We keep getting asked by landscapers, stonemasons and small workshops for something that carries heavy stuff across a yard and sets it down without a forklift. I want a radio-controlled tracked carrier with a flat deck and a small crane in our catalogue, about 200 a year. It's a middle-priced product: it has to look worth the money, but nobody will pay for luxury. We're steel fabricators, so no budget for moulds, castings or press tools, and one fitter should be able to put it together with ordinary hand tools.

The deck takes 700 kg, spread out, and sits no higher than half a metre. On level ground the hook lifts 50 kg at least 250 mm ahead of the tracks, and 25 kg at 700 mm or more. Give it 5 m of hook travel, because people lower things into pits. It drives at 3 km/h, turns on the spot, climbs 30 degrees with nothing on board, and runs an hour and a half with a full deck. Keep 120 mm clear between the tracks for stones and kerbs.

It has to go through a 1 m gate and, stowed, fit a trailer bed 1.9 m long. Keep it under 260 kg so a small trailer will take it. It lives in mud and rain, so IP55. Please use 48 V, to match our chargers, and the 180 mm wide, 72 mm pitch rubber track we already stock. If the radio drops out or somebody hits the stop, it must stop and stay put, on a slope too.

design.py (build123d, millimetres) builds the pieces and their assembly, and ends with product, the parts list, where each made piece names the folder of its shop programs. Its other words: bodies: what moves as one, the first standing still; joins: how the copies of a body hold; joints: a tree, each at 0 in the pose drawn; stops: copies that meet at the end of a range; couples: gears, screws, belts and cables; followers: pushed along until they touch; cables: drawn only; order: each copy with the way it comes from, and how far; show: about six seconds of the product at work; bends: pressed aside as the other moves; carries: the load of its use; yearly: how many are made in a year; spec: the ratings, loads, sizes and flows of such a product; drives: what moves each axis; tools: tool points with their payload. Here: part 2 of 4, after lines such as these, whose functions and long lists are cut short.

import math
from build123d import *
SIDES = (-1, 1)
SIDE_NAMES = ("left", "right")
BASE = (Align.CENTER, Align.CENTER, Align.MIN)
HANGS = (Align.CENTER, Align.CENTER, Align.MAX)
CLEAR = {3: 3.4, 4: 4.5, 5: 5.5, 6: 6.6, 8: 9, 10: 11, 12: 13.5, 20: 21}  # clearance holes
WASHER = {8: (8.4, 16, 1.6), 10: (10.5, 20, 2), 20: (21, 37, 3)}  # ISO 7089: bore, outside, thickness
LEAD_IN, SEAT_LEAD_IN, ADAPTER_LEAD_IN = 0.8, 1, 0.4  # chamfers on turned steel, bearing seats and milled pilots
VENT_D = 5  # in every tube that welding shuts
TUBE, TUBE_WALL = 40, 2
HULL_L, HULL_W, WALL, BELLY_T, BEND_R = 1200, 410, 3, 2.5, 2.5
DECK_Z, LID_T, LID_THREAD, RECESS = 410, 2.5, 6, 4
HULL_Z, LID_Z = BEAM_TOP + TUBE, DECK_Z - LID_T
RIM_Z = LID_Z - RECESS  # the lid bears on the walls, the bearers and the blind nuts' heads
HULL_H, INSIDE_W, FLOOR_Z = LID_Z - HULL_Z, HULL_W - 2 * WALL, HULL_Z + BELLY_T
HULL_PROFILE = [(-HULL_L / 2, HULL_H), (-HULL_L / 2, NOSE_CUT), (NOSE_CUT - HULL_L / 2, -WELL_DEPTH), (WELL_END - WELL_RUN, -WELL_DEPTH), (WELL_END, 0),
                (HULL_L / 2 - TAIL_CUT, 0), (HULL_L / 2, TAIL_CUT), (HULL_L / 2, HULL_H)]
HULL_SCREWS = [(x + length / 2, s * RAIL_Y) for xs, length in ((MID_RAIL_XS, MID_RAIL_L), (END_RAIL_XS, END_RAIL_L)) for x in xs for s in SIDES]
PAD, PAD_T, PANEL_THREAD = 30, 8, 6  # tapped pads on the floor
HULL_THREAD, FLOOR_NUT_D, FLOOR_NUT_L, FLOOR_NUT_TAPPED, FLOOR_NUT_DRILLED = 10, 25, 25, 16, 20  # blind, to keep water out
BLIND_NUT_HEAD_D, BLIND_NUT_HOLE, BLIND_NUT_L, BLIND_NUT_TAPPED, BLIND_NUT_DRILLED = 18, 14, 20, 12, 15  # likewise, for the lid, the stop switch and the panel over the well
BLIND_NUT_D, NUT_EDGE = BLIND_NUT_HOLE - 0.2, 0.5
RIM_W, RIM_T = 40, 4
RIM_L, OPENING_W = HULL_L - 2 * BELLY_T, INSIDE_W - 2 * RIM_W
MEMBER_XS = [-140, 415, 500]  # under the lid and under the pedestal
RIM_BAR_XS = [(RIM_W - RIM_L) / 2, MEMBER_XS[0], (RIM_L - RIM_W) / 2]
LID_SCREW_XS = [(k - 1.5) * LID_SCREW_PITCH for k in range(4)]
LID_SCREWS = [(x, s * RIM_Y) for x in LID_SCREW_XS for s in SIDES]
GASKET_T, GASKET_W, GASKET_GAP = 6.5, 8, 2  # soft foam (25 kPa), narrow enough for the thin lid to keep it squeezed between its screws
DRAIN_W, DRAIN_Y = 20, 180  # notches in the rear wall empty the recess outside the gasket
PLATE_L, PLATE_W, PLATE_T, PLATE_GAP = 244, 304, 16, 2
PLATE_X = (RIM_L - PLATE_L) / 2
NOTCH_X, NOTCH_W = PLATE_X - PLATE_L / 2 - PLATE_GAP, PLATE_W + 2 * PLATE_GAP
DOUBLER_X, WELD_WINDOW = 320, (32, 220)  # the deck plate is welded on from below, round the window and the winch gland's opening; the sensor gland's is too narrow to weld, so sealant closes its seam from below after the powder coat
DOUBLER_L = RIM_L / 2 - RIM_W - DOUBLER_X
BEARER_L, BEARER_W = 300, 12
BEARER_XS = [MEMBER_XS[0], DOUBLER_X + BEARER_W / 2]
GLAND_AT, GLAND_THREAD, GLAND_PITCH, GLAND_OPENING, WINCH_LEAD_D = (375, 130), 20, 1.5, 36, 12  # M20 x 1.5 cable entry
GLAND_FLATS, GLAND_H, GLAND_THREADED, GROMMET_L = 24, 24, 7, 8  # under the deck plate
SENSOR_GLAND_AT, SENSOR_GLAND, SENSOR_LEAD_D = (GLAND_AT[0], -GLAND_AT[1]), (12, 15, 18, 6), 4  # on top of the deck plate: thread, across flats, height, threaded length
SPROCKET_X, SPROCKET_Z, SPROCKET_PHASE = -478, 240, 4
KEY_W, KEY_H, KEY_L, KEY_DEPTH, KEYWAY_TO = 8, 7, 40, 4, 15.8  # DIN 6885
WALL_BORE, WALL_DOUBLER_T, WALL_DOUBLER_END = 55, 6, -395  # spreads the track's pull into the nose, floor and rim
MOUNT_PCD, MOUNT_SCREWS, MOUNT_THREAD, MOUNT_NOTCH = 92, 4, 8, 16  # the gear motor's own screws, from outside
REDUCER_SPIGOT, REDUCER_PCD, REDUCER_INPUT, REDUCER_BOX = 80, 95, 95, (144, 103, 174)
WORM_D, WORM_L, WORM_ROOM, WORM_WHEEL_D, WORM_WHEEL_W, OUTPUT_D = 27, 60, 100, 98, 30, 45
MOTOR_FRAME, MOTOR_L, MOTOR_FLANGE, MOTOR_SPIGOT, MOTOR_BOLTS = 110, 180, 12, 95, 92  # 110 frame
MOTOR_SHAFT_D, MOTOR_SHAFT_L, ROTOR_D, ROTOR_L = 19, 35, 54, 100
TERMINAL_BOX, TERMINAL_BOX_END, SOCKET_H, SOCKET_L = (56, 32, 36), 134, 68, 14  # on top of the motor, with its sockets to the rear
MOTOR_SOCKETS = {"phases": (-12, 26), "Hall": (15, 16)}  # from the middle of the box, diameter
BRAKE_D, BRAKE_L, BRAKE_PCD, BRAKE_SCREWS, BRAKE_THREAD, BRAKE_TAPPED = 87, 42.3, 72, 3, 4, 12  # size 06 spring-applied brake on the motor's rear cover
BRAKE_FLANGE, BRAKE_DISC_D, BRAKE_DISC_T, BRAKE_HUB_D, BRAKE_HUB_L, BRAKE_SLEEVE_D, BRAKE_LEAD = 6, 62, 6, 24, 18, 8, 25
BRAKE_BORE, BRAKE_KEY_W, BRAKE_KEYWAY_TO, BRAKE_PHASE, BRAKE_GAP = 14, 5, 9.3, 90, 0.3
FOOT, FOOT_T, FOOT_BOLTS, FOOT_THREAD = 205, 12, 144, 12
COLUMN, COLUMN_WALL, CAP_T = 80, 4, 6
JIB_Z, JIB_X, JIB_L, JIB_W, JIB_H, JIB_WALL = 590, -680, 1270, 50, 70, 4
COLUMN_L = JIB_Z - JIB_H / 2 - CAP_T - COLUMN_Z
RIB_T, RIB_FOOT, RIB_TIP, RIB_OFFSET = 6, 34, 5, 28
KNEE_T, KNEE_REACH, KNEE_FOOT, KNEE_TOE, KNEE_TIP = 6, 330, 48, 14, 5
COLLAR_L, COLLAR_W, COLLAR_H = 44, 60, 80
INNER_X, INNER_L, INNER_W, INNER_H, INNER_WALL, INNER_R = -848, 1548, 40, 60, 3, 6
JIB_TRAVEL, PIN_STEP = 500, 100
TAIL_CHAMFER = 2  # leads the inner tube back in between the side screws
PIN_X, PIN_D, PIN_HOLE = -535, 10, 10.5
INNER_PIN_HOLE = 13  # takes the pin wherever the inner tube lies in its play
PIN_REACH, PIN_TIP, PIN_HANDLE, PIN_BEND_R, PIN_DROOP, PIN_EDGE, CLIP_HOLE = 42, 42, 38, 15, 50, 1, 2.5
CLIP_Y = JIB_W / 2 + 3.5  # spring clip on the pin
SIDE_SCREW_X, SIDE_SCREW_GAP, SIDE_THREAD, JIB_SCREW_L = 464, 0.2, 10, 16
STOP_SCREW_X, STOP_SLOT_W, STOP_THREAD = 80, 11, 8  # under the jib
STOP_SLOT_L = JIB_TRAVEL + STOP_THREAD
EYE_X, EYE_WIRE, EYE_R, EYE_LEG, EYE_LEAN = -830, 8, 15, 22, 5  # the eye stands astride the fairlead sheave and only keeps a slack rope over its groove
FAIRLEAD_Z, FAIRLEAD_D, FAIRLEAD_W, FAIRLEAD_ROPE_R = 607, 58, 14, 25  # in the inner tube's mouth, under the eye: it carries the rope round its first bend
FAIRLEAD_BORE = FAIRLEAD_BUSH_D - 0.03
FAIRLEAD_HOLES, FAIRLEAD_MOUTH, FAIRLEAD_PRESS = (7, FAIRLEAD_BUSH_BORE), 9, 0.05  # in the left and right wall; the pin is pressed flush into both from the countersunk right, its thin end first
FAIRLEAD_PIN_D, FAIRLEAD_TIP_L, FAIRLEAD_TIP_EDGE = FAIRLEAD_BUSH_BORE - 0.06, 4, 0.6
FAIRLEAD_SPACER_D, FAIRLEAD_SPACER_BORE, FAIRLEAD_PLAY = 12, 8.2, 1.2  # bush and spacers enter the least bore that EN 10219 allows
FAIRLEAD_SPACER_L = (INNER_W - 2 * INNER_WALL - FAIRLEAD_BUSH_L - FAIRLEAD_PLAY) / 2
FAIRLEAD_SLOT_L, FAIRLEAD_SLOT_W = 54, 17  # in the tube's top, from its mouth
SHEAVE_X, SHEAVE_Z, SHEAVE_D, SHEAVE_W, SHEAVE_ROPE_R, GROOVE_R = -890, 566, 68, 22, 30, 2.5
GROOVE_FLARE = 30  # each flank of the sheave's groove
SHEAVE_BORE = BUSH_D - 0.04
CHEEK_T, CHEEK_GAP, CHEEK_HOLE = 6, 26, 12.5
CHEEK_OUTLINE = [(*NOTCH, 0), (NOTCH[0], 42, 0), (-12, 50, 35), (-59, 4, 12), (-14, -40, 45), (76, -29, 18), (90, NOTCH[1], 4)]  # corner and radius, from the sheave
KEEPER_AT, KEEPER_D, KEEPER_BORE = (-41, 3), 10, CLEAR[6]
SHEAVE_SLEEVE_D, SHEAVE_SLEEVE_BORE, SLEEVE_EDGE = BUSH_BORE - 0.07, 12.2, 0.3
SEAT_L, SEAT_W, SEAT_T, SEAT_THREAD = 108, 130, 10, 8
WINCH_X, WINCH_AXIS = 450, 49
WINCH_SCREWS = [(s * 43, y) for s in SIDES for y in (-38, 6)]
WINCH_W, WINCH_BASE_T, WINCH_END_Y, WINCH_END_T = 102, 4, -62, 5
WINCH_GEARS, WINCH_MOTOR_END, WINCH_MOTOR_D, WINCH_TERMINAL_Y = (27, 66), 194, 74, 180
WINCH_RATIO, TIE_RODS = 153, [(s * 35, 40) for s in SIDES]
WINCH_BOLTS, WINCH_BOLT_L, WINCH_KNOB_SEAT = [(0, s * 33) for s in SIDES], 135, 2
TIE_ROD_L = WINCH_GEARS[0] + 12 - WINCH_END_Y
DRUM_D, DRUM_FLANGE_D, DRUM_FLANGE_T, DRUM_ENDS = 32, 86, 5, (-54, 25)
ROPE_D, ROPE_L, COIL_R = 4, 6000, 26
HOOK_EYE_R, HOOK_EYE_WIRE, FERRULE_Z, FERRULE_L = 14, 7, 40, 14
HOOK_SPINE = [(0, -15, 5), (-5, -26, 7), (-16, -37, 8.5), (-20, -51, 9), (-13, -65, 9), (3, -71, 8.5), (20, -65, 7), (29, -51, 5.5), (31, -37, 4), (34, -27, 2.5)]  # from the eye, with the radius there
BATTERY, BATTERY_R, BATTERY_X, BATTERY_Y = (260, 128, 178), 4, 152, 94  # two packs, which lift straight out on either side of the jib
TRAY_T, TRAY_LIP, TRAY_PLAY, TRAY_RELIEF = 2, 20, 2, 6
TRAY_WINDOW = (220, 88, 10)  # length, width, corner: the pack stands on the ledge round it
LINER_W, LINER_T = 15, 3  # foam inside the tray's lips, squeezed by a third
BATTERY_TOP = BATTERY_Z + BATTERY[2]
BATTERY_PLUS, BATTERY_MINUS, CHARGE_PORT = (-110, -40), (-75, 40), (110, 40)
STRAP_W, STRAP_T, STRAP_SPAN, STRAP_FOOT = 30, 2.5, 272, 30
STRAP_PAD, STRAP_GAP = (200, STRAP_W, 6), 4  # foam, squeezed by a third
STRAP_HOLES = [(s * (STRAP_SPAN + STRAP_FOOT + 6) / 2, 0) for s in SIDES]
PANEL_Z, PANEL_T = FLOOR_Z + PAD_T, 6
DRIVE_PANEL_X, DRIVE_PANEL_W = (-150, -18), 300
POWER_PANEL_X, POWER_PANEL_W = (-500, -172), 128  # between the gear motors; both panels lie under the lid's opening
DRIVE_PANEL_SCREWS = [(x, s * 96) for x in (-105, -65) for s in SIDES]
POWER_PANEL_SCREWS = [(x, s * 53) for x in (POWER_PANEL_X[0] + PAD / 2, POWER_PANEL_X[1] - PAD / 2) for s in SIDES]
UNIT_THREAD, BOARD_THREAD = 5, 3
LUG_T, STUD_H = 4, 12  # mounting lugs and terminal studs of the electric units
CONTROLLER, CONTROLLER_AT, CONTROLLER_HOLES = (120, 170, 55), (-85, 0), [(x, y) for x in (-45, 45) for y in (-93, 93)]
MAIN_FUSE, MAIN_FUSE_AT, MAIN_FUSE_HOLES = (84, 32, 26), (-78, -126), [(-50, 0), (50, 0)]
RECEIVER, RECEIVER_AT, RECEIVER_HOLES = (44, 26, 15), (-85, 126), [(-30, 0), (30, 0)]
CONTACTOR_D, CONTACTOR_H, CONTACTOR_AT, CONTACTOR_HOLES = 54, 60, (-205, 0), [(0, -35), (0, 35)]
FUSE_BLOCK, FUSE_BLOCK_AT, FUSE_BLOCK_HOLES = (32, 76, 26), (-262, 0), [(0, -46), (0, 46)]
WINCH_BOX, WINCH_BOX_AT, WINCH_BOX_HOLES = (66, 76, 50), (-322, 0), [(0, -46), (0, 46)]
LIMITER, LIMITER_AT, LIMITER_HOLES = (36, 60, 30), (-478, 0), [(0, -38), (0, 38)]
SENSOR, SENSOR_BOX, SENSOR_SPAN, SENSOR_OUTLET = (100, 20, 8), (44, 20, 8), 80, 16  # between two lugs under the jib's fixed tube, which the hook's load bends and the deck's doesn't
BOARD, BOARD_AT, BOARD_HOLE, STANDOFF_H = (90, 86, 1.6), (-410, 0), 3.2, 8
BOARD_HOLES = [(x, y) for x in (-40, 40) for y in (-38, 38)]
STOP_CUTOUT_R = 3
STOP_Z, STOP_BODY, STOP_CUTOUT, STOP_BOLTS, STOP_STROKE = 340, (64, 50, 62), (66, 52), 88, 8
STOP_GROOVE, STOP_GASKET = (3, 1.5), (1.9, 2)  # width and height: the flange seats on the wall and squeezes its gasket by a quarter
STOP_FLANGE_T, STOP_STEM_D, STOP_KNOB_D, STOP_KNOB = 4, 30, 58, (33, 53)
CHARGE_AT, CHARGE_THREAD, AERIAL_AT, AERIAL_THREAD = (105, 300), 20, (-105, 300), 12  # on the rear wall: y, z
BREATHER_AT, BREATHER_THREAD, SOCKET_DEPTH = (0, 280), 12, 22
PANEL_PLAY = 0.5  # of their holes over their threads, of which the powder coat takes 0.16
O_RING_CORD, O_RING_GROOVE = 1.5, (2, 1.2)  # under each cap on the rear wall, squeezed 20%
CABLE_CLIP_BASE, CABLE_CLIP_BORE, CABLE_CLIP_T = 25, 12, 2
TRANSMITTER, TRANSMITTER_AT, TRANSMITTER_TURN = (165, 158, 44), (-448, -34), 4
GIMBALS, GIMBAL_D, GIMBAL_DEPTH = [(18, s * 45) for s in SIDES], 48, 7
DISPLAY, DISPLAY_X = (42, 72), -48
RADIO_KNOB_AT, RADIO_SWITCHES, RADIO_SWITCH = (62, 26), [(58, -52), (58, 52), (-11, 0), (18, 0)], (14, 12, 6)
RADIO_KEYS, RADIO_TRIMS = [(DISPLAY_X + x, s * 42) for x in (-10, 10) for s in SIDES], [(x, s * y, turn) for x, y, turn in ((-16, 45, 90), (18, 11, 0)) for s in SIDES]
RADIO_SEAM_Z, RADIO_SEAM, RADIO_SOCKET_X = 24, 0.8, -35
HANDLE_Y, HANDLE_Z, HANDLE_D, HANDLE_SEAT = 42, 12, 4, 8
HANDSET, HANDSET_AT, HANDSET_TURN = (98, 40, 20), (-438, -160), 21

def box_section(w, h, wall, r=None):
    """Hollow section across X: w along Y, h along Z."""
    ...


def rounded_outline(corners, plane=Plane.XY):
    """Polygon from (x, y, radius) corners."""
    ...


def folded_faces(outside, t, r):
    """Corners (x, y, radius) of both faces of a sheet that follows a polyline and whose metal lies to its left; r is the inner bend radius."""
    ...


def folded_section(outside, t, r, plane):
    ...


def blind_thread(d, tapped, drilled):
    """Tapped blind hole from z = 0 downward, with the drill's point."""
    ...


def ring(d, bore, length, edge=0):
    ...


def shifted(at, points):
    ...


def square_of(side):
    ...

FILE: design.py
def make_worm():
    """z = 0 is the motor's flange; the hollow input takes the motor's keyed shaft."""
    with BuildPart() as worm:
        with Locations((0, 0, -5)):
            Cylinder(10, REDUCER_INPUT + REDUCER_BOX[0] / 2 - 8, align=HANGS)
            Cylinder(15, REDUCER_INPUT - WORM_ROOM / 2 - 3, align=HANGS)
        with Locations((0, 0, -REDUCER_INPUT)):
            Cylinder(WORM_D / 2, WORM_L)
            with Locations(*[(0, 0, s * (WORM_ROOM / 2 - 3.05)) for s in SIDES]):
                Cylinder(15.8, 6)  # shoulders for its bearings
        Cylinder(MOTOR_SHAFT_D / 2, MOTOR_SHAFT_L + 2, align=HANGS, mode=Mode.SUBTRACT)
        Box(12.3, 6, MOTOR_SHAFT_L + 2, align=(Align.MIN, Align.CENTER, Align.MAX), mode=Mode.SUBTRACT)
    return worm.part


def make_motor_stator():
    """Flange on z = 0; the rear cover is tapped for the brake."""
    with BuildPart() as stator:
        with BuildSketch():
            RectangleRounded(MOTOR_FRAME, MOTOR_FRAME, 8)
            with Locations(*square_of(MOTOR_BOLTS)):
                Circle(CLEAR[8] / 2, mode=Mode.SUBTRACT)
        extrude(amount=MOTOR_FLANGE)
        Cylinder(MOTOR_FRAME / 2 - 1, MOTOR_L, align=BASE)
        chamfer(stator.edges().group_by(Axis.Z)[-1], 4)
        with Locations((0, 0, MOTOR_L / 2)), PolarLocations(MOTOR_FRAME / 2 - 1, 20):
            Box(7, 7, 130, mode=Mode.SUBTRACT)  # cooling ribs
        Cylinder(MOTOR_SPIGOT / 2 - 0.02, 3, align=HANGS)
        with Locations((0, SOCKET_H - 2, TERMINAL_BOX_END)):
            Box(*TERMINAL_BOX, align=HANGS)
        for x, d in MOTOR_SOCKETS.values():
            with Locations((x, SOCKET_H, TERMINAL_BOX_END)):
                Cylinder(d / 2, SOCKET_L, align=BASE)
        with Locations((0, 0, MOTOR_L)):
            Hole(BRAKE_BORE / 2 + 0.5, 20)
            with PolarLocations(BRAKE_PCD / 2, BRAKE_SCREWS, BRAKE_PHASE):
                Hole(BRAKE_THREAD / 2, BRAKE_TAPPED)
        with Locations((0, 0, 82)):
            Cylinder(ROTOR_D / 2 + 1, ROTOR_L + 30, mode=Mode.SUBTRACT)  # air gap
            Cylinder(MOTOR_SHAFT_D / 2 + 0.03, 172, mode=Mode.SUBTRACT)  # bearings
        with Locations((0, 0, 24), (0, 0, 140)):
            Cylinder(45, 14, mode=Mode.SUBTRACT)  # round the winding heads
    return stator.part


def make_motor_rotor():
    with BuildPart() as rotor:
        with Locations((0, 0, -MOTOR_SHAFT_L)):
            Cylinder(MOTOR_SHAFT_D / 2 - 0.01, MOTOR_SHAFT_L + 166, align=BASE)
            Box(12, 6, MOTOR_SHAFT_L - 7, align=(Align.MIN, Align.CENTER, Align.MIN))  # key
        with Locations((0, 0, 82)):
            Cylinder(ROTOR_D / 2, ROTOR_L)
        Cylinder(BRAKE_BORE / 2, MOTOR_L + BRAKE_FLANGE + BRAKE_HUB_L, align=BASE)
        with Locations((0, 0, MOTOR_L + BRAKE_FLANGE)):
            Box(BRAKE_KEYWAY_TO - 0.3, BRAKE_KEY_W, BRAKE_HUB_L - 2, align=(Align.MIN, Align.CENTER, Align.MIN))  # the brake's key
    return rotor.part


def make_brake_body():
    """Flange, armature plate, springs and coil; the face on the motor is z = 0."""
    plate = BRAKE_FLANGE + BRAKE_DISC_T + BRAKE_GAP
    with BuildPart() as body:
        Cylinder(BRAKE_D / 2, BRAKE_FLANGE, align=BASE)
        with Locations((0, 0, plate)):
            Cylinder(BRAKE_D / 2, BRAKE_L - plate, align=BASE)
        chamfer(body.edges().group_by(Axis.Z)[-1], 1)
        Hole(BRAKE_HUB_D / 2 + 0.5)
        with PolarLocations(BRAKE_PCD / 2, BRAKE_SCREWS, BRAKE_PHASE):
            Cylinder(BRAKE_SLEEVE_D / 2, plate, align=BASE)  # spacer sleeves take the screws' load past the disc
            Hole(CLEAR[BRAKE_THREAD] / 2)
        with Locations((0, -BRAKE_D / 2, BRAKE_LEAD)):
            Box(8, 6, 8)  # the lead's outlet
    return body.part


def make_brake_disc():
    with BuildPart() as disc:
        with Locations((0, 0, BRAKE_FLANGE + BRAKE_GAP / 2)):
            Cylinder(BRAKE_DISC_D / 2, BRAKE_DISC_T, align=BASE)
            Cylinder(BRAKE_HUB_D / 2, BRAKE_HUB_L, align=BASE)
            Box(BRAKE_KEYWAY_TO, BRAKE_KEY_W, BRAKE_HUB_L, align=(Align.MIN, Align.CENTER, Align.MIN), mode=Mode.SUBTRACT)
        Hole(BRAKE_BORE / 2)
    return disc.part


def make_parallel_key():
    with BuildPart() as key:
        with BuildSketch():
            SlotOverall(KEY_L, KEY_W)
        extrude(amount=KEY_H)
        chamfer(key.edges().group_by(Axis.Z)[0] + key.edges().group_by(Axis.Z)[-1], 0.3)
    return key.part


# ================================================================ hull
STOP_SCREWS = [(s * STOP_BOLTS / 2, STOP_Z) for s in SIDES]
DRAINS = [(s * DRAIN_Y, LID_Z) for s in SIDES]
REAR_FITTINGS = [(CHARGE_AT, CHARGE_THREAD), (AERIAL_AT, AERIAL_THREAD), (BREATHER_AT, BREATHER_THREAD)]
REAR_HOLES = [(at, CLEAR[LID_THREAD]) for at in STOP_SCREWS] + [(at, d + PANEL_PLAY) for at, d in REAR_FITTINGS]


def make_belly():
    """Front wall, floor and rear wall in one strip; the underside behind the well is z = 0."""
    with BuildPart() as belly:
        extrude(folded_section(HULL_PROFILE, BELLY_T, BEND_R, Plane.XZ), INSIDE_W / 2, both=True)
        with Locations(*HULL_SCREWS):
            Hole(CLEAR[HULL_THREAD] / 2)
        with BuildSketch(Plane.YZ.offset(HULL_L / 2)), Locations((0, -HULL_Z)):
            with Locations((0, STOP_Z)):
                RectangleRounded(*STOP_CUTOUT, STOP_CUTOUT_R)
            for at, d in REAR_HOLES:
                with Locations(at):
                    Circle(d / 2)
            with Locations(*DRAINS):
                Rectangle(DRAIN_W, 2 * RECESS)
        extrude(amount=-BELLY_T, mode=Mode.SUBTRACT)
    return belly.part


def drive_wall(outline, t):
    with BuildPart() as wall:
        extrude(rounded_outline(outline), t)
        with Locations((SPROCKET_X, SPROCKET_Z - HULL_Z)):
            Hole(WALL_BORE / 2)
            with PolarLocations(MOUNT_PCD / 2, MOUNT_SCREWS):
                Hole(CLEAR[MOUNT_THREAD] / 2)
    return wall.part


def make_side_wall():
    outside, _ = folded_faces(HULL_PROFILE, BELLY_T, BEND_R)
    return drive_wall(outside, WALL)


def make_wall_doubler():
    """Fills the nose from the floor to the rim."""
    _, inside = folded_faces(HULL_PROFILE, BELLY_T, BEND_R)
    front, top, r = BELLY_T - HULL_L / 2, RIM_Z - RIM_T - HULL_Z, BEND_R + 1
    nose = [(x, z, r) for x, z, _ in inside[1:-1] if x < WALL_DOUBLER_END]
    return drive_wall([(front, top, r), *nose, (WALL_DOUBLER_END, BELLY_T, r), (WALL_DOUBLER_END, top, r)], WALL_DOUBLER_T)


def make_side_rim():
    with BuildPart() as rim:
        Box(RIM_L, RIM_W, RIM_T, align=BASE)
        with Locations(*[(x, 0) for x in LID_SCREW_XS]):
            Hole(BLIND_NUT_HOLE / 2)
    return rim.part


def make_rim_bar():
    with BuildPart() as bar:
        Box(OPENING_W, RIM_W, RIM_T, align=BASE)
    return bar.part


def make_lid_bearer():
    with BuildPart() as bearer:
        Box(BEARER_L, BEARER_W, RECESS, align=BASE)
    return bearer.part


def make_cross_member():
    with BuildPart() as member:
        extrude(box_section(TUBE, TUBE, TUBE_WALL), INSIDE_W)
        with Locations((INSIDE_W / 2, 0, 0)):
            Cylinder(VENT_D / 2, TUBE, align=HANGS, mode=Mode.SUBTRACT)
    return member.part


def make_doubler():
    """Carries the deck plate and the lid's gasket ahead of it, and shuts the foot bolts' holes; its front edge is x = 0."""
    with BuildPart() as doubler:
        with BuildSketch():
            Rectangle(DOUBLER_L, OPENING_W, align=(Align.MIN, Align.CENTER))
            with Locations((sum(MEMBER_XS[1:]) / 2 - DOUBLER_X, 0)):
                RectangleRounded(*WELD_WINDOW, 10, mode=Mode.SUBTRACT)
            with Locations((GLAND_AT[0] - DOUBLER_X, GLAND_AT[1])):
                Circle(GLAND_OPENING / 2, mode=Mode.SUBTRACT)
            with Locations((SENSOR_GLAND_AT[0] - DOUBLER_X, SENSOR_GLAND_AT[1])):
                Circle(CLEAR[SENSOR_GLAND[0]] / 2, mode=Mode.SUBTRACT)
        extrude(amount=RIM_T)
    return doubler.part


def make_deck_plate():
    with BuildPart() as plate:
        with BuildSketch():
            RectangleRounded(PLATE_L, PLATE_W, 2)
        extrude(amount=PLATE_T)
        with Locations(*square_of(FOOT_BOLTS)):
            Hole(FOOT_THREAD / 2)
        with Locations((GLAND_AT[0] - PLATE_X, GLAND_AT[1])):
            Hole(GLAND_THREAD / 2)
        with Locations((SENSOR_GLAND_AT[0] - PLATE_X, SENSOR_GLAND_AT[1])):
            Hole(SENSOR_GLAND[0] / 2)
    return plate.part


def make_floor_nut():
    """The face on the floor is z = 0."""
    with BuildPart() as nut:
        Cylinder(FLOOR_NUT_D / 2, FLOOR_NUT_L, align=HANGS)
        chamfer(nut.edges().filter_by(GeomType.CIRCLE), NUT_EDGE)
        add(blind_thread(HULL_THREAD, FLOOR_NUT_TAPPED, FLOOR_NUT_DRILLED), mode=Mode.SUBTRACT)
    return nut.part


def make_blind_nut():
    """The head's face is z = 0."""
    with BuildPart() as nut:
        Cylinder(BLIND_NUT_D / 2, BLIND_NUT_L, align=HANGS)
        Cylinder(BLIND_NUT_HEAD_D / 2, RECESS, align=HANGS)
        rims = nut.edges().filter_by(GeomType.CIRCLE).group_by(Axis.Z)
        chamfer(rims[0] + rims[-1], NUT_EDGE)
        add(blind_thread(LID_THREAD, BLIND_NUT_TAPPED, BLIND_NUT_DRILLED), mode=Mode.SUBTRACT)
    return nut.part


def make_panel_pad():
    with BuildPart() as pad:
        with BuildSketch():
            RectangleRounded(PAD, PAD, 4)
        extrude(amount=PAD_T)
        Hole(PANEL_THREAD / 2)
    return pad.part


def make_lid():
    """Notched round the deck plate."""
    x, y = HULL_L / 2, HULL_W / 2
    half = [(-x, -y, 2), (x, -y, 2), (x, -NOTCH_W / 2, 2), (NOTCH_X, -NOTCH_W / 2, 3)]
    with BuildPart() as lid:
        extrude(rounded_outline(half + [(a, -b, r) for a, b, r in half[::-1]]), LID_T)
        with Locations(*LID_SCREWS):
            Hole(CLEAR[LID_THREAD] / 2)
    return lid.part


def make_lid_gasket():
    """A frame round the hull's opening, inside the lid's screws."""
    front, rear = RIM_BAR_XS[0] + RIM_W / 2, BEARER_XS[-1] + BEARER_W / 2
    with BuildPart() as gasket:
        with BuildSketch(), Locations(((front + rear) / 2, 0)):
            for grow, mode in ((GASKET_GAP + GASKET_W, Mode.ADD), (GASKET_GAP, Mode.SUBTRACT)):
                RectangleRounded(rear - front + 2 * grow, OPENING_W + 2 * grow, grow + 2, mode=mode)
        extrude(amount=GASKET_T)
    return gasket.part


# ================================================================ pedestal and jib
def make_pedestal_foot():
    with BuildPart() as foot:
        with BuildSketch():
            RectangleRounded(FOOT, FOOT, 3)
        extrude(amount=FOOT_T)
        with Locations(*square_of(FOOT_BOLTS)):
            Hole(CLEAR[FOOT_THREAD] / 2)
    return foot.part


def make_column():
    with BuildPart() as column:
        extrude(box_section(COLUMN, COLUMN, COLUMN_WALL), COLUMN_L)
        with Locations((COLUMN_L / 8, 0, 0)):
            Cylinder(VENT_D / 2, COLUMN, align=HANGS, mode=Mode.SUBTRACT)
    return column.part


def make_column_cap():
    with BuildPart() as cap:
        with BuildSketch():
            RectangleRounded(COLUMN, COLUMN, 2 * COLUMN_WALL)
        extrude(amount=CAP_T)
    return cap.part


def make_column_rib():
    with BuildPart() as rib:
        with BuildSketch():
            Polygon((0, 0), (RIB_FOOT, 0), (RIB_FOOT, RIB_TIP), (RIB_TIP, COLUMN_L), (0, COLUMN_L), align=None)
        extrude(amount=RIB_T)
    return rib.part


def make_jib_knee():
    top = COLUMN_L + CAP_T
    with BuildPart() as knee:
        with BuildSketch():
            Polygon((0, 0), (0, top), (-KNEE_REACH, top), (-KNEE_REACH, top - KNEE_TIP), (-KNEE_FOOT, KNEE_TOE), (-KNEE_FOOT, 0), align=None)
        extrude(amount=KNEE_T)
    return knee.part


OUTER_PIN_HOLES = [PIN_X - JIB_X + k * PIN_STEP for k in range(2)]
INNER_PIN_HOLES = [PIN_X - INNER_X + travel for travel in range(0, JIB_TRAVEL + 1, PIN_STEP)]
STOP_SLOT_X = STOP_SCREW_X - INNER_X + JIB_TRAVEL / 2


def make_outer_jib():
    with BuildPart() as jib:
        extrude(box_section(JIB_W, JIB_H, JIB_WALL), JIB_L)
        with Locations(Plane.XZ):
            with Locations(*[(x, 0) for x in OUTER_PIN_HOLES]):
                Hole(PIN_HOLE / 2)
            with Locations((SIDE_SCREW_X - JIB_X, 0)):
                Hole(CLEAR[SIDE_THREAD] / 2)
        with Locations((STOP_SCREW_X - JIB_X, 0, 0)):
            Cylinder(CLEAR[STOP_THREAD] / 2, JIB_H, align=HANGS, mode=Mode.SUBTRACT)
    return jib.part


def make_jib_collar():
    with BuildPart() as collar:
        extrude(box_section(COLLAR_W, COLLAR_H, JIB_WALL), COLLAR_L)
    return collar.part


def make_winch_seat():
    with BuildPart() as seat:
        with BuildSketch():
            RectangleRounded(SEAT_L, SEAT_W, 3)
        extrude(amount=SEAT_T)
        with Locations(*WINCH_SCREWS):
            Hole(SEAT_THREAD / 2)
    return seat.part


def make_inner_jib():
    with BuildPart() as jib:
        extrude(box_section(INNER_W, INNER_H, INNER_WALL, INNER_R), INNER_L)
        with Locations(Plane.XZ), Locations(*[(x, 0) for x in INNER_PIN_HOLES]):
            Hole(INNER_PIN_HOLE / 2)
        with Locations(Plane((EYE_X - INNER_X, INNER_W / 2, FAIRLEAD_Z - JIB_Z), z_dir=(0, 1, 0))):
            Hole(FAIRLEAD_HOLES[0] / 2)
            CounterSinkHole(FAIRLEAD_HOLES[1] / 2, FAIRLEAD_MOUTH / 2, INNER_W / 2, counter_sink_angle=90)
        with BuildSketch():
            SlotOverall(2 * FAIRLEAD_SLOT_L, FAIRLEAD_SLOT_W)
        extrude(amount=INNER_H, mode=Mode.SUBTRACT)
        with BuildSketch(), Locations((STOP_SLOT_X, 0)):
            SlotOverall(STOP_SLOT_L, STOP_SLOT_W)
        extrude(amount=-INNER_H, mode=Mode.SUBTRACT)
        with BuildSketch(), Locations(*[(INNER_L, s * INNER_W / 2) for s in SIDES]):
            RegularPolygon(TAIL_CHAMFER, 4)
        extrude(amount=INNER_H, both=True, mode=Mode.SUBTRACT)
    return jib.part

def make_tip_cheek():
    with BuildPart() as cheek:
        extrude(rounded_outline(CHEEK_OUTLINE), CHEEK_T)
        Hole(CHEEK_HOLE / 2)
        with Locations(KEEPER_AT):
            Hole(KEEPER_BORE / 2)
    return cheek.part


def grooved_sheave(d, bore, width, rope_r):
    centre, flare = rope_r - ROPE_D / 2 + GROOVE_R, math.radians(GROOVE_FLARE)
    apex = centre - GROOVE_R / math.sin(flare)
    mouth = (d / 2 - apex) * math.tan(flare)
    with BuildPart() as sheave:
        add(ring(d, bore, width, LEAD_IN))
        revolve(rounded_outline([(apex, width / 2, GROOVE_R), (d / 2, width / 2 - mouth, 0), (d / 2, width / 2 + mouth, 0)], Plane.XZ), Axis.Z, mode=Mode.SUBTRACT)
    return sheave.part


def make_sheave():
    return grooved_sheave(SHEAVE_D, SHEAVE_BORE, SHEAVE_W, SHEAVE_ROPE_R)


def make_fairlead_sheave():
    return grooved_sheave(FAIRLEAD_D, FAIRLEAD_BORE, FAIRLEAD_W, FAIRLEAD_ROPE_R)


def make_fairlead_pin():
    """The thick end is z = 0."""
    r, step = FAIRLEAD_PIN_D / 2, INNER_W - FAIRLEAD_TIP_L
    tip, seat = ((d + FAIRLEAD_PRESS) / 2 for d in FAIRLEAD_HOLES)
    with BuildPart() as pin:
        with BuildSketch(Plane.XZ):
            Polygon((0, 0), (seat, 0), (seat, INNER_WALL), (r, INNER_WALL + LEAD_IN), (r, step - LEAD_IN), (tip, step), (tip, INNER_W), (0, INNER_W), align=None)
        revolve(axis=Axis.Z)
        chamfer(pin.edges().group_by(Axis.Z)[0], SLEEVE_EDGE)
        chamfer(pin.edges().group_by(Axis.Z)[-1], FAIRLEAD_TIP_EDGE)
    return pin.part


def make_fairlead_spacer():
    return ring(FAIRLEAD_SPACER_D, FAIRLEAD_SPACER_BORE, FAIRLEAD_SPACER_L, SLEEVE_EDGE)


def make_sheave_sleeve():
    return ring(SHEAVE_SLEEVE_D, SHEAVE_SLEEVE_BORE, CHEEK_GAP, SLEEVE_EDGE)


def make_rope_keeper():
    return ring(KEEPER_D, KEEPER_BORE, CHEEK_GAP, SLEEVE_EDGE)


def make_jib_pin():
    """The shank lies along Z with the jib's middle at z = 0; the handle points along X."""
    with BuildPart() as pin:
        with BuildLine(Plane.XZ):
            FilletPolyline((0, -PIN_TIP), (0, PIN_REACH), (PIN_HANDLE, PIN_REACH), radius=PIN_BEND_R)
        with BuildSketch(Plane.XY.offset(-PIN_TIP)):
            Circle(PIN_D / 2)
        sweep()
        chamfer([e for face in pin.faces().filter_by(GeomType.PLANE) for e in face.edges()], PIN_EDGE)
        with Locations((0, 0, -CLIP_Y)):
            Cylinder(CLIP_HOLE / 2, 2 * PIN_D, rotation=(0, 90, 0), mode=Mode.SUBTRACT)
    return pin.part


def make_pin_clip():
    wire, length = 2, 41
    grip, loop, bend, y = (PIN_D + wire) / 2 + 0.05, 2.4 * wire, 2 * wire, 3.2 * wire
    x = math.sqrt((grip + bend) ** 2 - y ** 2)
    back = -x - math.sqrt((bend + loop) ** 2 - (y - loop) ** 2)
    f, g, tip = loop / (loop + bend), grip / (grip + bend), length + back - loop - wire / 2
    with BuildPart() as clip:
        with BuildLine() as path:
            Line((tip, 0), (back, 0))
            a = TangentArc((back, 0), (back + f * (-x - back), loop + f * (y - loop)), tangent=(-1, 0))
            b = TangentArc(a @ 1, (-g * x, g * y), tangent=a % 1)
            c = TangentArc(b @ 1, (g * x, g * y), tangent=b % 1)
            TangentArc(c @ 1, (x + 0.77 * bend, y - 0.64 * bend), tangent=c % 1)
        with BuildSketch(Plane((tip, 0, 0), z_dir=(-1, 0, 0))):
            Circle(wire / 2)
        sweep(path=path.line)
    return clip.part


EYE_RISE, EYE_OUTWARD = (Vector(way).rotate(Axis.Y, EYE_LEAN) for way in ((0, 0, 1), (1, 0, 0)))
EYE_FOOT = EYE_OUTWARD * EYE_R - EYE_RISE * EYE_LEG


def make_rope_eye():
    """The middle of its bow is the origin."""
    with BuildPart() as eye:
        with BuildLine(Plane.XZ):
            bow = CenterArc((0, 0), EYE_R, -EYE_LEAN, 180 + 2 * EYE_LEAN)
            Line(bow @ 0 - (bow % 0) * EYE_LEG, bow @ 0)
            Line(bow @ 1, bow @ 1 + (bow % 1) * EYE_LEG)
        with BuildSketch(Plane(EYE_FOOT, z_dir=EYE_RISE)):
            Circle(EYE_WIRE / 2)
        sweep()
    return eye.part


# ================================================================ winch: the drum's axis is Z, Y is up
def make_winch_frame():
    half, low = WINCH_W / 2, -WINCH_AXIS
    shoulder = [(half, low, 0), (half, 10, 20), (half - 8, 47, 7)]
    with BuildPart() as frame:
        extrude(rounded_outline(shoulder + [(0, 53, 120)] + [(-x, y, r) for x, y, r in shoulder[::-1]], Plane.XY.offset(WINCH_END_Y)), WINCH_END_T)
        extrude(rounded_outline([(half, low, 0), (half - 3, 50, 14), (3 - half, 50, 14), (-half, low, 0)], Plane.XY.offset(WINCH_GEARS[0])), 22)
        with Locations((0, 0, WINCH_GEARS[1])):
            Cylinder(WINCH_AXIS - 2, 17, align=HANGS)
        chamfer(frame.edges().group_by(Axis.Z)[-1], 3)
        with Locations((0, low, WINCH_END_Y)):
            Box(WINCH_W, WINCH_BASE_T, WINCH_GEARS[0] - WINCH_END_Y, align=(Align.CENTER, Align.MIN, Align.MIN))
        with Locations((0, 0, WINCH_GEARS[0])):
            Cylinder(40.05, 30, align=BASE, mode=Mode.SUBTRACT)  # fixed ring gear
        Hole(8.03)  # plain bushes
        with Locations((0, 0, WINCH_END_Y)):
            Cylinder(10, WINCH_KNOB_SEAT, align=BASE, mode=Mode.SUBTRACT)
        with Locations(*[(x, y, WINCH_GEARS[1]) for x, y in WINCH_BOLTS]):
            Cylinder(5 / 2, 10, align=HANGS, mode=Mode.SUBTRACT)
        with Locations(*[(x, y, WINCH_GEARS[0] + 14) for x, y in TIE_RODS]):
            Cylinder(3, 120, align=HANGS, mode=Mode.SUBTRACT)
        with Locations(*[(x, low, y) for x, y in WINCH_SCREWS]):
            Cylinder(CLEAR[8] / 2, 3 * WINCH_BASE_T, rotation=(90, 0, 0), mode=Mode.SUBTRACT)
    return frame.part


def make_winch_motor():
    with BuildPart() as motor:
        with Locations((0, 0, WINCH_GEARS[1])):
            Cylinder(WINCH_MOTOR_D / 2, WINCH_MOTOR_END - WINCH_GEARS[1] - 4, align=BASE)
            Cylinder(WINCH_MOTOR_D / 2 + 4, 6, align=BASE)
            Cylinder(8, 5, align=HANGS)  # spigot
        with Locations((0, 0, WINCH_MOTOR_END)):
            Cylinder(WINCH_MOTOR_D / 2 + 2, 22, align=HANGS)  # brush cap
        fillet(motor.edges().group_by(Axis.Z)[-1], 5)
        with Locations((0, 0, WINCH_MOTOR_END)):
            Cylinder(8, 2, align=BASE)
            with PolarLocations(WINCH_MOTOR_D / 2 - 2, 2, 90):
                Cylinder(6, 20, align=HANGS)  # ears of the through bolts
        with Locations((0, 0, WINCH_GEARS[1] + 6)):
            Cylinder(26, 100, align=BASE, mode=Mode.SUBTRACT)
        with Locations((0, 0, WINCH_MOTOR_END - 6)):
            Cylinder(5.03, WINCH_MOTOR_END, align=HANGS, mode=Mode.SUBTRACT)
        with Locations(*WINCH_BOLTS):
            Cylinder(CLEAR[5] / 2, WINCH_MOTOR_END, align=BASE, mode=Mode.SUBTRACT)
    return motor.part


def make_winch_terminal():
    with BuildPart() as terminal:
        Cylinder(7, 3, align=BASE)
        with BuildSketch():
            RegularPolygon(5, 6, major_radius=False)
        extrude(amount=8)
        Cylinder(3, 14, align=BASE)
    return terminal.part


def make_winch_armature():
    with BuildPart() as armature:
        with Locations((0, 0, WINCH_GEARS[0] + 4)):
            Cylinder(5, WINCH_MOTOR_END - WINCH_GEARS[0] - 12, align=BASE)
        with Locations((0, 0, WINCH_GEARS[1] + 14)):
            Cylinder(25, 66, align=BASE)
            Cylinder(12, 86, align=BASE)  # commutator
        with Locations((4, 0, WINCH_GEARS[0])):
            Box(2, 10, 28, align=(Align.MIN, Align.CENTER, Align.MIN), mode=Mode.SUBTRACT)  # flat that drives the sun
    return armature.part


def make_winch_gears():
    """Sun and planets of the differential stage."""
    with BuildPart() as gears:
        with Locations((0, 0, WINCH_GEARS[0] + 4)):
            Cylinder(12, 22, align=BASE)
            with PolarLocations(21, 3):
                Cylinder(12, 22, align=BASE)
        Hole(5)
        with Locations((4, 0, WINCH_GEARS[0] + 4)):
            Box(2, 10, 22, align=(Align.MIN, Align.CENTER, Align.MIN))
    return gears.part


def make_winch_drum():
    with BuildPart() as drum:
        with Locations((0, 0, DRUM_ENDS[0])):
            Cylinder(DRUM_FLANGE_D / 2, DRUM_FLANGE_T, align=BASE)
            Cylinder(DRUM_D / 2, DRUM_ENDS[1] - DRUM_ENDS[0], align=BASE)
            Cylinder(8, DRUM_ENDS[0] - WINCH_END_Y - WINCH_KNOB_SEAT - 0.1, align=HANGS)
        with Locations((0, 0, DRUM_ENDS[1])):
            Cylinder(DRUM_FLANGE_D / 2, DRUM_FLANGE_T, align=HANGS)
            add(ring(80, 67, 16))  # driven ring gear
    return drum.part


def make_rope_coil():
    start, length = DRUM_ENDS[0] + DRUM_FLANGE_T, DRUM_ENDS[1] - DRUM_ENDS[0] - 2 * DRUM_FLANGE_T
    turns = int(length // ROPE_D)
    with BuildPart() as coil:
        with BuildSketch(Plane.XZ):
            with Locations((DRUM_D / 2, start)):
                Rectangle(COIL_R - DRUM_D / 2 + 0.8, length, align=(Align.MIN, Align.MIN))
            with Locations((COIL_R, start + length / 2)), GridLocations(0, ROPE_D, 1, turns):
                Circle(ROPE_D / 2)
        revolve(axis=Axis.Z)
    return coil.part


def make_winch_tie_rod():
    with BuildPart() as rod:
        Cylinder(3, TIE_ROD_L, align=BASE)
        Cylinder(5, 4, align=HANGS)
        fillet(rod.edges().group_by(Axis.Z)[0], 2)
    return rod.part


def make_winch_knob():
    """Free-spool knob."""
    with BuildPart() as knob:
        Cylinder(10, WINCH_KNOB_SEAT, align=BASE)
        Cylinder(10, 6, align=HANGS)
        with Locations((0, 0, -6)):
            Cylinder(19, 14, align=HANGS)
        fillet(knob.edges().group_by(Axis.Z)[0], 3)
        with Locations((0, 0, -20)):
            Cylinder(4, 2, mode=Mode.SUBTRACT)
    return knob.part


def make_hook():
    """The middle of the eye is the origin."""
    spine = Spline(*[(x, 0, z) for x, z, _ in HOOK_SPINE]).edge()
    with BuildPart() as hook:
        for x, z, r in HOOK_SPINE:
            with BuildSketch(Plane((x, 0, z), x_dir=(0, 1, 0), z_dir=spine.tangent_at(Vector(x, 0, z)))):
                Ellipse(0.75 * r, r)
        loft()
        Torus(HOOK_EYE_R, HOOK_EYE_WIRE / 2, rotation=(90, 0, 0))
    return hook.part


def make_hook_latch():
    with BuildPart() as latch:
        with BuildSketch(Plane.XZ):
            Polygon((3, -22), (24, -46), (27, -44), (6, -18), align=None)
        extrude(amount=4, both=True)
        add(make_hook(), mode=Mode.SUBTRACT)
    return latch.part


def make_rope_end():
    """Swaged eye of the rope, through the hook's eye."""
    bow = (HOOK_EYE_WIRE + ROPE_D) / 2 + 1.5
    centre = HOOK_EYE_R + 1.4
    with BuildPart() as end:
        with BuildLine(Plane.YZ):
            loop = CenterArc((0, centre), bow, 170, 200)
            Line(loop @ 0, (-2.5, FERRULE_Z + 2))
            Line(loop @ 1, (2.5, FERRULE_Z + 2))
        with BuildSketch(Plane((0, -2.5, FERRULE_Z + 2), z_dir=(0, (loop @ 0).X + 2.5, (loop @ 0).Y - FERRULE_Z - 2))):
            Circle(ROPE_D / 2)
        sweep(transition=Transition.ROUND)
        with BuildSketch(Plane.XY.offset(FERRULE_Z)):
            SlotOverall(13, 8, rotation=90)
        extrude(amount=FERRULE_L)
    return end.part


# ================================================================ electrics
def tray_profile(span):
    edge = span / 2 + TRAY_T
    return [(-edge, TRAY_LIP), (-edge, 0), (edge, 0), (edge, TRAY_LIP)]


def make_battery_tray():
    length, width = (size + 2 * TRAY_PLAY for size in BATTERY[:2])
    with BuildPart() as tray:
        for span, other, plane in ((length, width, Plane.XZ), (width, length, Plane.YZ)):
            extrude(folded_section(tray_profile(span), TRAY_T, TRAY_T, plane), other / 2 - TRAY_RELIEF, both=True)
        with BuildSketch():
            RectangleRounded(*TRAY_WINDOW)
        extrude(amount=TRAY_T, mode=Mode.SUBTRACT)
    return tray.part


def make_tray_liner():
    with BuildPart() as liner:
        with BuildSketch():
            for grow, mode in ((TRAY_PLAY, Mode.ADD), (TRAY_PLAY - LINER_T, Mode.SUBTRACT)):
                RectangleRounded(*(size + 2 * grow for size in BATTERY[:2]), BATTERY_R + grow, mode=mode)
        extrude(amount=-LINER_W)
    return liner.part


STRAP_H = BATTERY_TOP + STRAP_GAP - PANEL_Z
STRAP_PROFILE = [(s * x, z) for s in SIDES for x, z in [(STRAP_SPAN / 2, STRAP_H), (STRAP_SPAN / 2, 0), (STRAP_SPAN / 2 + STRAP_FOOT, 0)][::s]]


def make_battery_strap():
    with BuildPart() as strap:
        extrude(folded_section(STRAP_PROFILE, STRAP_T, STRAP_T, Plane.XZ), STRAP_W / 2, both=True)
        with Locations(*STRAP_HOLES):
            Hole(CLEAR[PANEL_THREAD] / 2)
    return strap.part


DRIVE_PANEL_TAPS = [p for at, holes in ((CONTROLLER_AT, CONTROLLER_HOLES), (MAIN_FUSE_AT, MAIN_FUSE_HOLES), (RECEIVER_AT, RECEIVER_HOLES)) for p in shifted(at, holes)]
POWER_PANEL_TAPS = [p for at, holes in ((CONTACTOR_AT, CONTACTOR_HOLES), (FUSE_BLOCK_AT, FUSE_BLOCK_HOLES), (WINCH_BOX_AT, WINCH_BOX_HOLES), (LIMITER_AT, LIMITER_HOLES)) for p in shifted(at, holes)]
BOARD_SCREWS = shifted(BOARD_AT, BOARD_HOLES)


def panel(ends, width, *holes):
    """Plate between two values of x, with (places, diameter) holes."""
    with BuildPart() as plate:
        with BuildSketch(), Locations((sum(ends) / 2, 0)):
            RectangleRounded(ends[1] - ends[0], width, 5)
        extrude(amount=PANEL_T)
        for places, d in holes:
            with Locations(*places):
                Hole(d / 2)
    return plate.part


def make_drive_panel():
    return panel(DRIVE_PANEL_X, DRIVE_PANEL_W, (DRIVE_PANEL_SCREWS, CLEAR[PANEL_THREAD]), (DRIVE_PANEL_TAPS, UNIT_THREAD))


def make_power_panel():
    return panel(POWER_PANEL_X, POWER_PANEL_W, (POWER_PANEL_SCREWS, CLEAR[PANEL_THREAD]), (POWER_PANEL_TAPS, UNIT_THREAD), (BOARD_SCREWS, BOARD_THREAD))


def make_precharge_board():
    with BuildPart() as board:
        Box(*BOARD, align=BASE)
        with Locations(*BOARD_HOLES):
            Hole(BOARD_HOLE / 2)
    return board.part


def electric_unit(size, holes, studs, fins=0):
    """Case with a lug at each screw, terminal studs or plugs (x, y, diameter) on top, and cooling fins along its middle."""
    with BuildPart() as unit:
        with BuildSketch():
            RectangleRounded(*size[:2], 4)
        extrude(amount=size[2])
        if fins:
            with Locations((0, 0, size[2])), GridLocations(8, 0, fins, 1):
                Box(4, size[1], 24, mode=Mode.SUBTRACT)
        with BuildSketch():
            with Locations(*holes):
                RectangleRounded(18, 18, 2)
                Circle(CLEAR[5] / 2, mode=Mode.SUBTRACT)
        extrude(amount=LUG_T)
        for x, y, d in studs:
            with Locations((x, y, size[2])):
                Cylinder(d / 2, STUD_H, align=BASE)
    return unit.part


CONTROLLER_STUDS = {"plus": (42, -60, 12), "minus": (42, 60, 12), "pulses": (42, 0, 10), "brakes": (-42, -72, 10), "inhibit": (-42, 72, 10),
                    **{f"{side} {plug}": (-42, s * y, d) for s, side in zip(SIDES, SIDE_NAMES) for plug, y, d in (("phases", 18, 22), ("Hall", 48, 12))}}
WINCH_BOX_STUDS = {"plus": (22, -24, 10), "minus": (-4, 26, 10), "motor": (16, 0, 20), "aerial": (-22, -26, 5), "inhibit": (-22, 0, 7)}
LIMITER_STUDS = {name: (0, 14 * (k - 1.5), 9) for k, name in enumerate(("hoist", "supply", "travel", "sensor"))}
MAIN_FUSE_STUDS = {"in": (30, 0, 12), "out": (-30, 0, 12)}
FUSE_BLOCK_STUDS = {f"{way} {end}": (x, 24 * (k - 1), 8) for k, way in enumerate(("winch", "precharge", "board")) for end, x in (("in", 10), ("out", -10))}
CONTACTOR_STUDS = {"in": (0, 14, 12), "out": (0, -14, 12), "coil": (-17, 0, 9)}
RECEIVER_STUDS = {"board": (-13, 5, 7), "pulses": (0, 5, 7), "aerial": (13, 5, 5)}
BATTERY_STUDS = {"plus": (*BATTERY_PLUS, 14), "minus": (*BATTERY_MINUS, 14), "charge": (*CHARGE_PORT, 14)}
STOP_STUDS = {"in": (-15, 10), "out": (15, -12), "contact": (-15, -12)}


def make_drive_controller():
    return electric_unit(CONTROLLER, CONTROLLER_HOLES, CONTROLLER_STUDS.values(), 7)


def make_load_limiter():
    return electric_unit(LIMITER, LIMITER_HOLES, LIMITER_STUDS.values())


def make_moment_sensor():
    """The face on its lugs is z = 0; the box holds the gauges and their amplifier."""
    with BuildPart() as sensor:
        with BuildSketch():
            RectangleRounded(*SENSOR[:2], 4)
        extrude(amount=SENSOR[2])
        with GridLocations(SENSOR_SPAN, 0, 2, 1):
            Hole(CLEAR[PANEL_THREAD] / 2)
        with Locations((0, 0, SENSOR[2])):
            Box(*SENSOR_BOX, align=BASE)
        with Locations((0, 0, SENSOR[2] + SENSOR_BOX[2] / 2)):
            Cylinder(3.5, SENSOR_OUTLET, rotation=(-90, 0, 0), align=BASE)  # the lead's outlet
    return sensor.part


def make_winch_control_box():
    return electric_unit(WINCH_BOX, WINCH_BOX_HOLES, WINCH_BOX_STUDS.values())


def make_main_fuse():
    return electric_unit(MAIN_FUSE, MAIN_FUSE_HOLES, MAIN_FUSE_STUDS.values())


def make_fuse_block():
    return electric_unit(FUSE_BLOCK, FUSE_BLOCK_HOLES, FUSE_BLOCK_STUDS.values())


def make_receiver():
    return electric_unit(RECEIVER, RECEIVER_HOLES, RECEIVER_STUDS.values())


def make_main_contactor():
    with BuildPart() as contactor:
        add(electric_unit((24, CONTACTOR_D, CONTACTOR_H), CONTACTOR_HOLES, CONTACTOR_STUDS.values()))
        Cylinder(CONTACTOR_D / 2, CONTACTOR_H, align=BASE)
    return contactor.part


def make_battery():
    with BuildPart() as battery:
        Box(*BATTERY, align=BASE)
        fillet(battery.edges(), BATTERY_R)
        for x, y, d in BATTERY_STUDS.values():
            with Locations((x, y, BATTERY[2])):
                Cylinder(d / 2, STUD_H, align=BASE)
    return battery.part


def round_the_cutout(width, height):
    """A band on the rear wall, 3 mm out from the stop switch's cut-out."""
    with BuildPart() as band:
        with BuildSketch():
            for grow, mode in ((3 + width / 2, Mode.ADD), (3 - width / 2, Mode.SUBTRACT)):
                RectangleRounded(*(size + 2 * grow for size in STOP_CUTOUT), STOP_CUTOUT_R + grow, mode=mode)
        extrude(amount=height)
    return band.part


def make_stop_switch():
    """The rear wall's outer face is z = 0."""
    with BuildPart() as switch:
        with BuildSketch():
            RectangleRounded(*STOP_BODY[:2], 4)
        extrude(amount=-STOP_BODY[2])
        with BuildSketch():
            RectangleRounded(STOP_BOLTS + 16, STOP_BODY[1] + 16, 8)
            with GridLocations(STOP_BOLTS, 0, 2, 1):
                Circle(CLEAR[LID_THREAD] / 2, mode=Mode.SUBTRACT)
        extrude(amount=STOP_FLANGE_T)
        add(round_the_cutout(*STOP_GROOVE), mode=Mode.SUBTRACT)
        with Locations(*[(x, y, -STOP_BODY[2]) for x, y in STOP_STUDS.values()]):
            Cylinder(6, STUD_H, align=HANGS)
        with Locations((0, 0, STOP_FLANGE_T)):
            Cylinder(6.05, 34, align=HANGS, mode=Mode.SUBTRACT)
    return switch.part


def make_stop_knob():
    with BuildPart() as knob:
        with Locations((0, 0, STOP_KNOB[1])):
            Cylinder(STOP_KNOB_D / 2, STOP_KNOB[1] - STOP_KNOB[0], align=HANGS)
        fillet(knob.edges().filter_by(GeomType.CIRCLE), 4)
        with Locations((0, 0, STOP_KNOB[0])):
            Cylinder(STOP_STEM_D / 2, STOP_KNOB[0] - STOP_FLANGE_T - STOP_STROKE, align=HANGS)
            Cylinder(6, STOP_KNOB[0] + 20, align=HANGS)
    return knob.part


def wall_socket(cap_d, hole, depth):
    """Sealed panel part, without the nut behind the wall."""
    with BuildPart() as socket:
        Cylinder(cap_d / 2, 9, align=BASE)
        fillet(socket.edges().group_by(Axis.Z)[-1], 3)
        Cylinder(hole / 2, depth, align=HANGS)
        add(ring(hole + 1 + 2 * O_RING_GROOVE[0], hole + 1, O_RING_GROOVE[1]), mode=Mode.SUBTRACT)
    return socket.part


def socket_o_ring(hole):
    with BuildPart() as seal:
        Torus((hole + 1 + O_RING_CORD) / 2, O_RING_CORD / 2)
    return seal.part


def panel_nut(hole):
    with BuildPart() as nut:
        with BuildSketch():
            RegularPolygon(hole / 2 + 3, 6, major_radius=False)
            Circle(hole / 2, mode=Mode.SUBTRACT)
        extrude(amount=4)
    return nut.part


def make_charge_socket():
    return wall_socket(30, CHARGE_THREAD, SOCKET_DEPTH)


def make_charge_socket_nut():
    return panel_nut(CHARGE_THREAD)


def make_aerial():
    return wall_socket(46, AERIAL_THREAD, SOCKET_DEPTH)


def make_breather():
    return wall_socket(20, BREATHER_THREAD, 10)


def sealed_gland(d, flats, height, threaded, lead_d):
    with BuildPart() as gland:
        with BuildSketch():
            RegularPolygon(flats / 2, 6, major_radius=False)
        extrude(amount=0.64 * height)
        Cylinder(0.48 * flats, height, align=BASE)
        fillet(gland.edges().group_by(Axis.Z)[-1], height / 6)
        Cylinder(d / 2, threaded, align=HANGS)
        Hole(lead_d / 2 + 0.05)
    return gland.part


def make_cable_gland():
    return sealed_gland(GLAND_THREAD, GLAND_FLATS, GLAND_H, GLAND_THREADED, WINCH_LEAD_D)


def make_sensor_gland():
    return sealed_gland(*SENSOR_GLAND, SENSOR_LEAD_D)


def make_cable_grommet():
    with BuildPart() as grommet:
        Cylinder(GLAND_THREAD / 2 + 2, 2, align=BASE)
        Cylinder(GLAND_THREAD / 2, GROMMET_L, align=HANGS)
        Hole(WINCH_LEAD_D / 2 + 0.05)
    return grommet.part


def make_cable_clip():
    """The cables run along X."""
    outside = CABLE_CLIP_BORE / 2 + CABLE_CLIP_T
    with BuildPart() as clip:
        with BuildSketch():
            RectangleRounded(CABLE_CLIP_BASE, CABLE_CLIP_BASE, 2)
        extrude(amount=CABLE_CLIP_T + 1)
        with BuildSketch(Plane.YZ), Locations((0, CABLE_CLIP_T + outside)):
            Circle(outside)
            Circle(CABLE_CLIP_BORE / 2, mode=Mode.SUBTRACT)
        extrude(amount=5, both=True)
    return clip.part


def foam_pad(size):
    with BuildPart() as pad:
        Box(*size, align=HANGS)
    return pad.part


# ================================================================ radios
def make_transmitter_case():
    length, width, height = (TRANSMITTER[0] / 2, TRANSMITTER[1] / 2, TRANSMITTER[2])
    half = [(-length, -width, 10), (length - 22, -width, 12), (length, 30 - width, 12)]
    outline = rounded_outline(half + [(x, -y, r) for x, y, r in half[::-1]])
    with BuildPart() as case:
        extrude(outline, height)
        chamfer(case.edges().group_by(Axis.Z)[-1], 5)
        fillet(case.edges().group_by(Axis.Z)[0], 7)
        with BuildSketch(Plane.XY.offset(RADIO_SEAM_Z)):  # seam between the two shells
            add(outline)
            offset(amount=-RADIO_SEAM, mode=Mode.SUBTRACT)
        extrude(amount=RADIO_SEAM, mode=Mode.SUBTRACT)
        with Locations((length, 0, RADIO_SEAM_Z + 3)):
            Box(16, 44, 20)  # aerial boss
        with Locations((RADIO_SOCKET_X, -width, RADIO_SEAM_Z - 7)):
            Cylinder(4, 12, rotation=(90, 0, 0), mode=Mode.SUBTRACT)  # charge socket
        with Locations(*[(x, y, height) for x, y in GIMBALS]):
            Cylinder(GIMBAL_D / 2 + 5, 2, align=BASE)
            Cylinder(GIMBAL_D / 2, 2 * GIMBAL_DEPTH, mode=Mode.SUBTRACT)
        with Locations((DISPLAY_X, 0, height)):
            Box(DISPLAY[0] + 10, DISPLAY[1] + 24, 2, align=BASE)
            Box(*DISPLAY, 4, mode=Mode.SUBTRACT)
        with BuildSketch(Plane.XY.offset(height)):
            with Locations(*RADIO_KEYS, *[Pos(x, y) * Rot(0, 0, turn) for x, y, turn in RADIO_TRIMS]):
                SlotOverall(15, 5)
        extrude(amount=4)
        with Locations((length - 22, 0, height)):
            Box(34, 30, 5, align=BASE)  # aerial cover
        with Locations((*RADIO_KNOB_AT, height)):
            Cylinder(3, 8, align=BASE)
        with Locations(*[(x, y, height) for x, y in RADIO_SWITCHES]):
            Box(RADIO_SWITCH[0] - 0.04, *RADIO_SWITCH[1:], mode=Mode.SUBTRACT)
        with Locations(*[(length, s * HANDLE_Y, HANDLE_Z) for s in SIDES]):
            Cylinder(HANDLE_D / 2, 2 * HANDLE_SEAT, rotation=(0, 90, 0), mode=Mode.SUBTRACT)
    return case.part


def make_transmitter_handle():
    with BuildPart() as handle:
        with BuildLine():
            FilletPolyline((-HANDLE_SEAT, -HANDLE_Y), (20, -HANDLE_Y), (20, HANDLE_Y), (-HANDLE_SEAT, HANDLE_Y), radius=7)
        with BuildSketch(Plane.YZ.offset(-HANDLE_SEAT)), Locations((-HANDLE_Y, 0)):
            Circle(HANDLE_D / 2)
        sweep()
    return handle.part


def make_transmitter_gimbal():
    with BuildPart() as gimbal:
        Cylinder(GIMBAL_D / 2, 3, align=BASE)
        with Locations((0, 0, 3)):
            Cone(12, 5, 5, align=BASE)
            Cylinder(2.5, 5, align=BASE, mode=Mode.SUBTRACT)
    return gimbal.part


def make_transmitter_stick():
    with BuildPart() as stick:
        Cylinder(2.5, 13, align=BASE)
        with Locations((0, 0, 13)):
            Cylinder(4.5, 14, align=BASE)
        chamfer(stick.edges().group_by(Axis.Z)[-1], 1)
    return stick.part


def make_transmitter_display():
    with BuildPart() as display:
        Box(*DISPLAY, 2, align=BASE)
    return display.part


def make_transmitter_knob():
    with BuildPart() as knob:
        Cylinder(6, 12, align=BASE)
        Cylinder(3, 8, align=BASE, mode=Mode.SUBTRACT)
        chamfer(knob.edges().group_by(Axis.Z)[-1], 1)
    return knob.part


def make_transmitter_switch():
    with BuildPart() as switch:
        Box(*RADIO_SWITCH)
        Cone(2.5, 1.8, 10, align=BASE)
    return switch.part


def make_handset_case():
    with BuildPart() as case:
        with BuildSketch():
            RectangleRounded(*HANDSET[:2], 5)
        extrude(amount=HANDSET[2] - 2)
        fillet(case.edges().group_by(Axis.Z)[0], 2)
    return case.part


def make_handset_keypad():
    with BuildPart() as keypad:
        with BuildSketch():
            RectangleRounded(HANDSET[0] - 32, HANDSET[1] - 4, 3)
        extrude(amount=2)
        with GridLocations(26, 0, 2, 1):
            Cylinder(8, 4, align=BASE)
    return keypad.part


def make_handset_cover():
    with BuildPart() as cover:
        with BuildSketch():
            RectangleRounded(26, HANDSET[1] - 4, 3)
        extrude(amount=2)
    return cover.part


# ================================================================ standard parts
HEXAGON = {6: (10, 4, 5.2), 8: (13, 5.3, 6.8), 10: (16, 6.4, 8.4), 12: (18, 7.5, 10.8), 16: (24, 10, 14.8), 20: (30, 12.5, 18)}  # across flats, bolt head, nut


def hexagon(d, height):
    flats = HEXAGON[d][0] / 2
    edge = flats * (2 / math.sqrt(3) - 1) * 0.8
    with BuildPart() as head:
        Cylinder(flats + edge * 1.26, height, align=BASE)
        chamfer(head.edges().filter_by(GeomType.CIRCLE), edge * 1.2)
        with BuildSketch():
            RegularPolygon(flats, 6, major_radius=False)
        extrude(amount=height, mode=Mode.INTERSECT)
    return head.part


def shank(d, length):
    with BuildPart() as part:
        Cylinder(d / 2, length, align=HANGS)
        chamfer(part.edges().group_by(Axis.Z)[0], min(0.6, 0.12 * d))
    return part.part


def hex_bolt(d, length):
    with BuildPart() as bolt:
        add([hexagon(d, HEXAGON[d][1]), shank(d, length)])
    return bolt.part


def socket_screw(d, length, head_d, head_h, key, edge):
    with BuildPart() as screw:
        if head_h:
            Cylinder(head_d / 2, head_h, align=BASE)
            fillet(screw.edges().group_by(Axis.Z)[-1], edge)
        add(shank(d, length))
        with BuildSketch(Plane.XY.offset(head_h)):
            RegularPolygon(key / 2, 6, major_radius=False)
        extrude(amount=-0.55 * (head_h or d), mode=Mode.SUBTRACT)
    return screw.part


def cap_screw(d, length):
    head_d, key = {3: (5.5, 2.5), 4: (7, 3), 5: (8.5, 4), 6: (10, 5), 8: (13, 6), 10: (16, 8), 12: (18, 10)}[d]
    return socket_screw(d, length, head_d, d, key, d / 10)


def hex_nut(d, height=None, insert=0):
    height = height or HEXAGON[d][2]
    with BuildPart() as nut:
        add(hexagon(d, height))
        if insert:
            with Locations((0, 0, height)):
                Cone(0.47 * HEXAGON[d][0], 0.4 * HEXAGON[d][0], insert, align=BASE)
        Hole(d / 2)
    return nut.part


def washer(d):
    return ring(WASHER[d][1], WASHER[d][0], WASHER[d][2])


def make_lid_screw():
    with BuildPart() as screw:
        Cylinder(6, 4.6, align=BASE)
        fillet(screw.edges().group_by(Axis.Z)[-1], 2.6)
        add(shank(LID_THREAD, 10))
        with Locations((0, 0, 4.6)):
            Box(6.5, 1.2, 5, mode=Mode.SUBTRACT)
            Box(1.2, 6.5, 5, mode=Mode.SUBTRACT)
    return screw.part
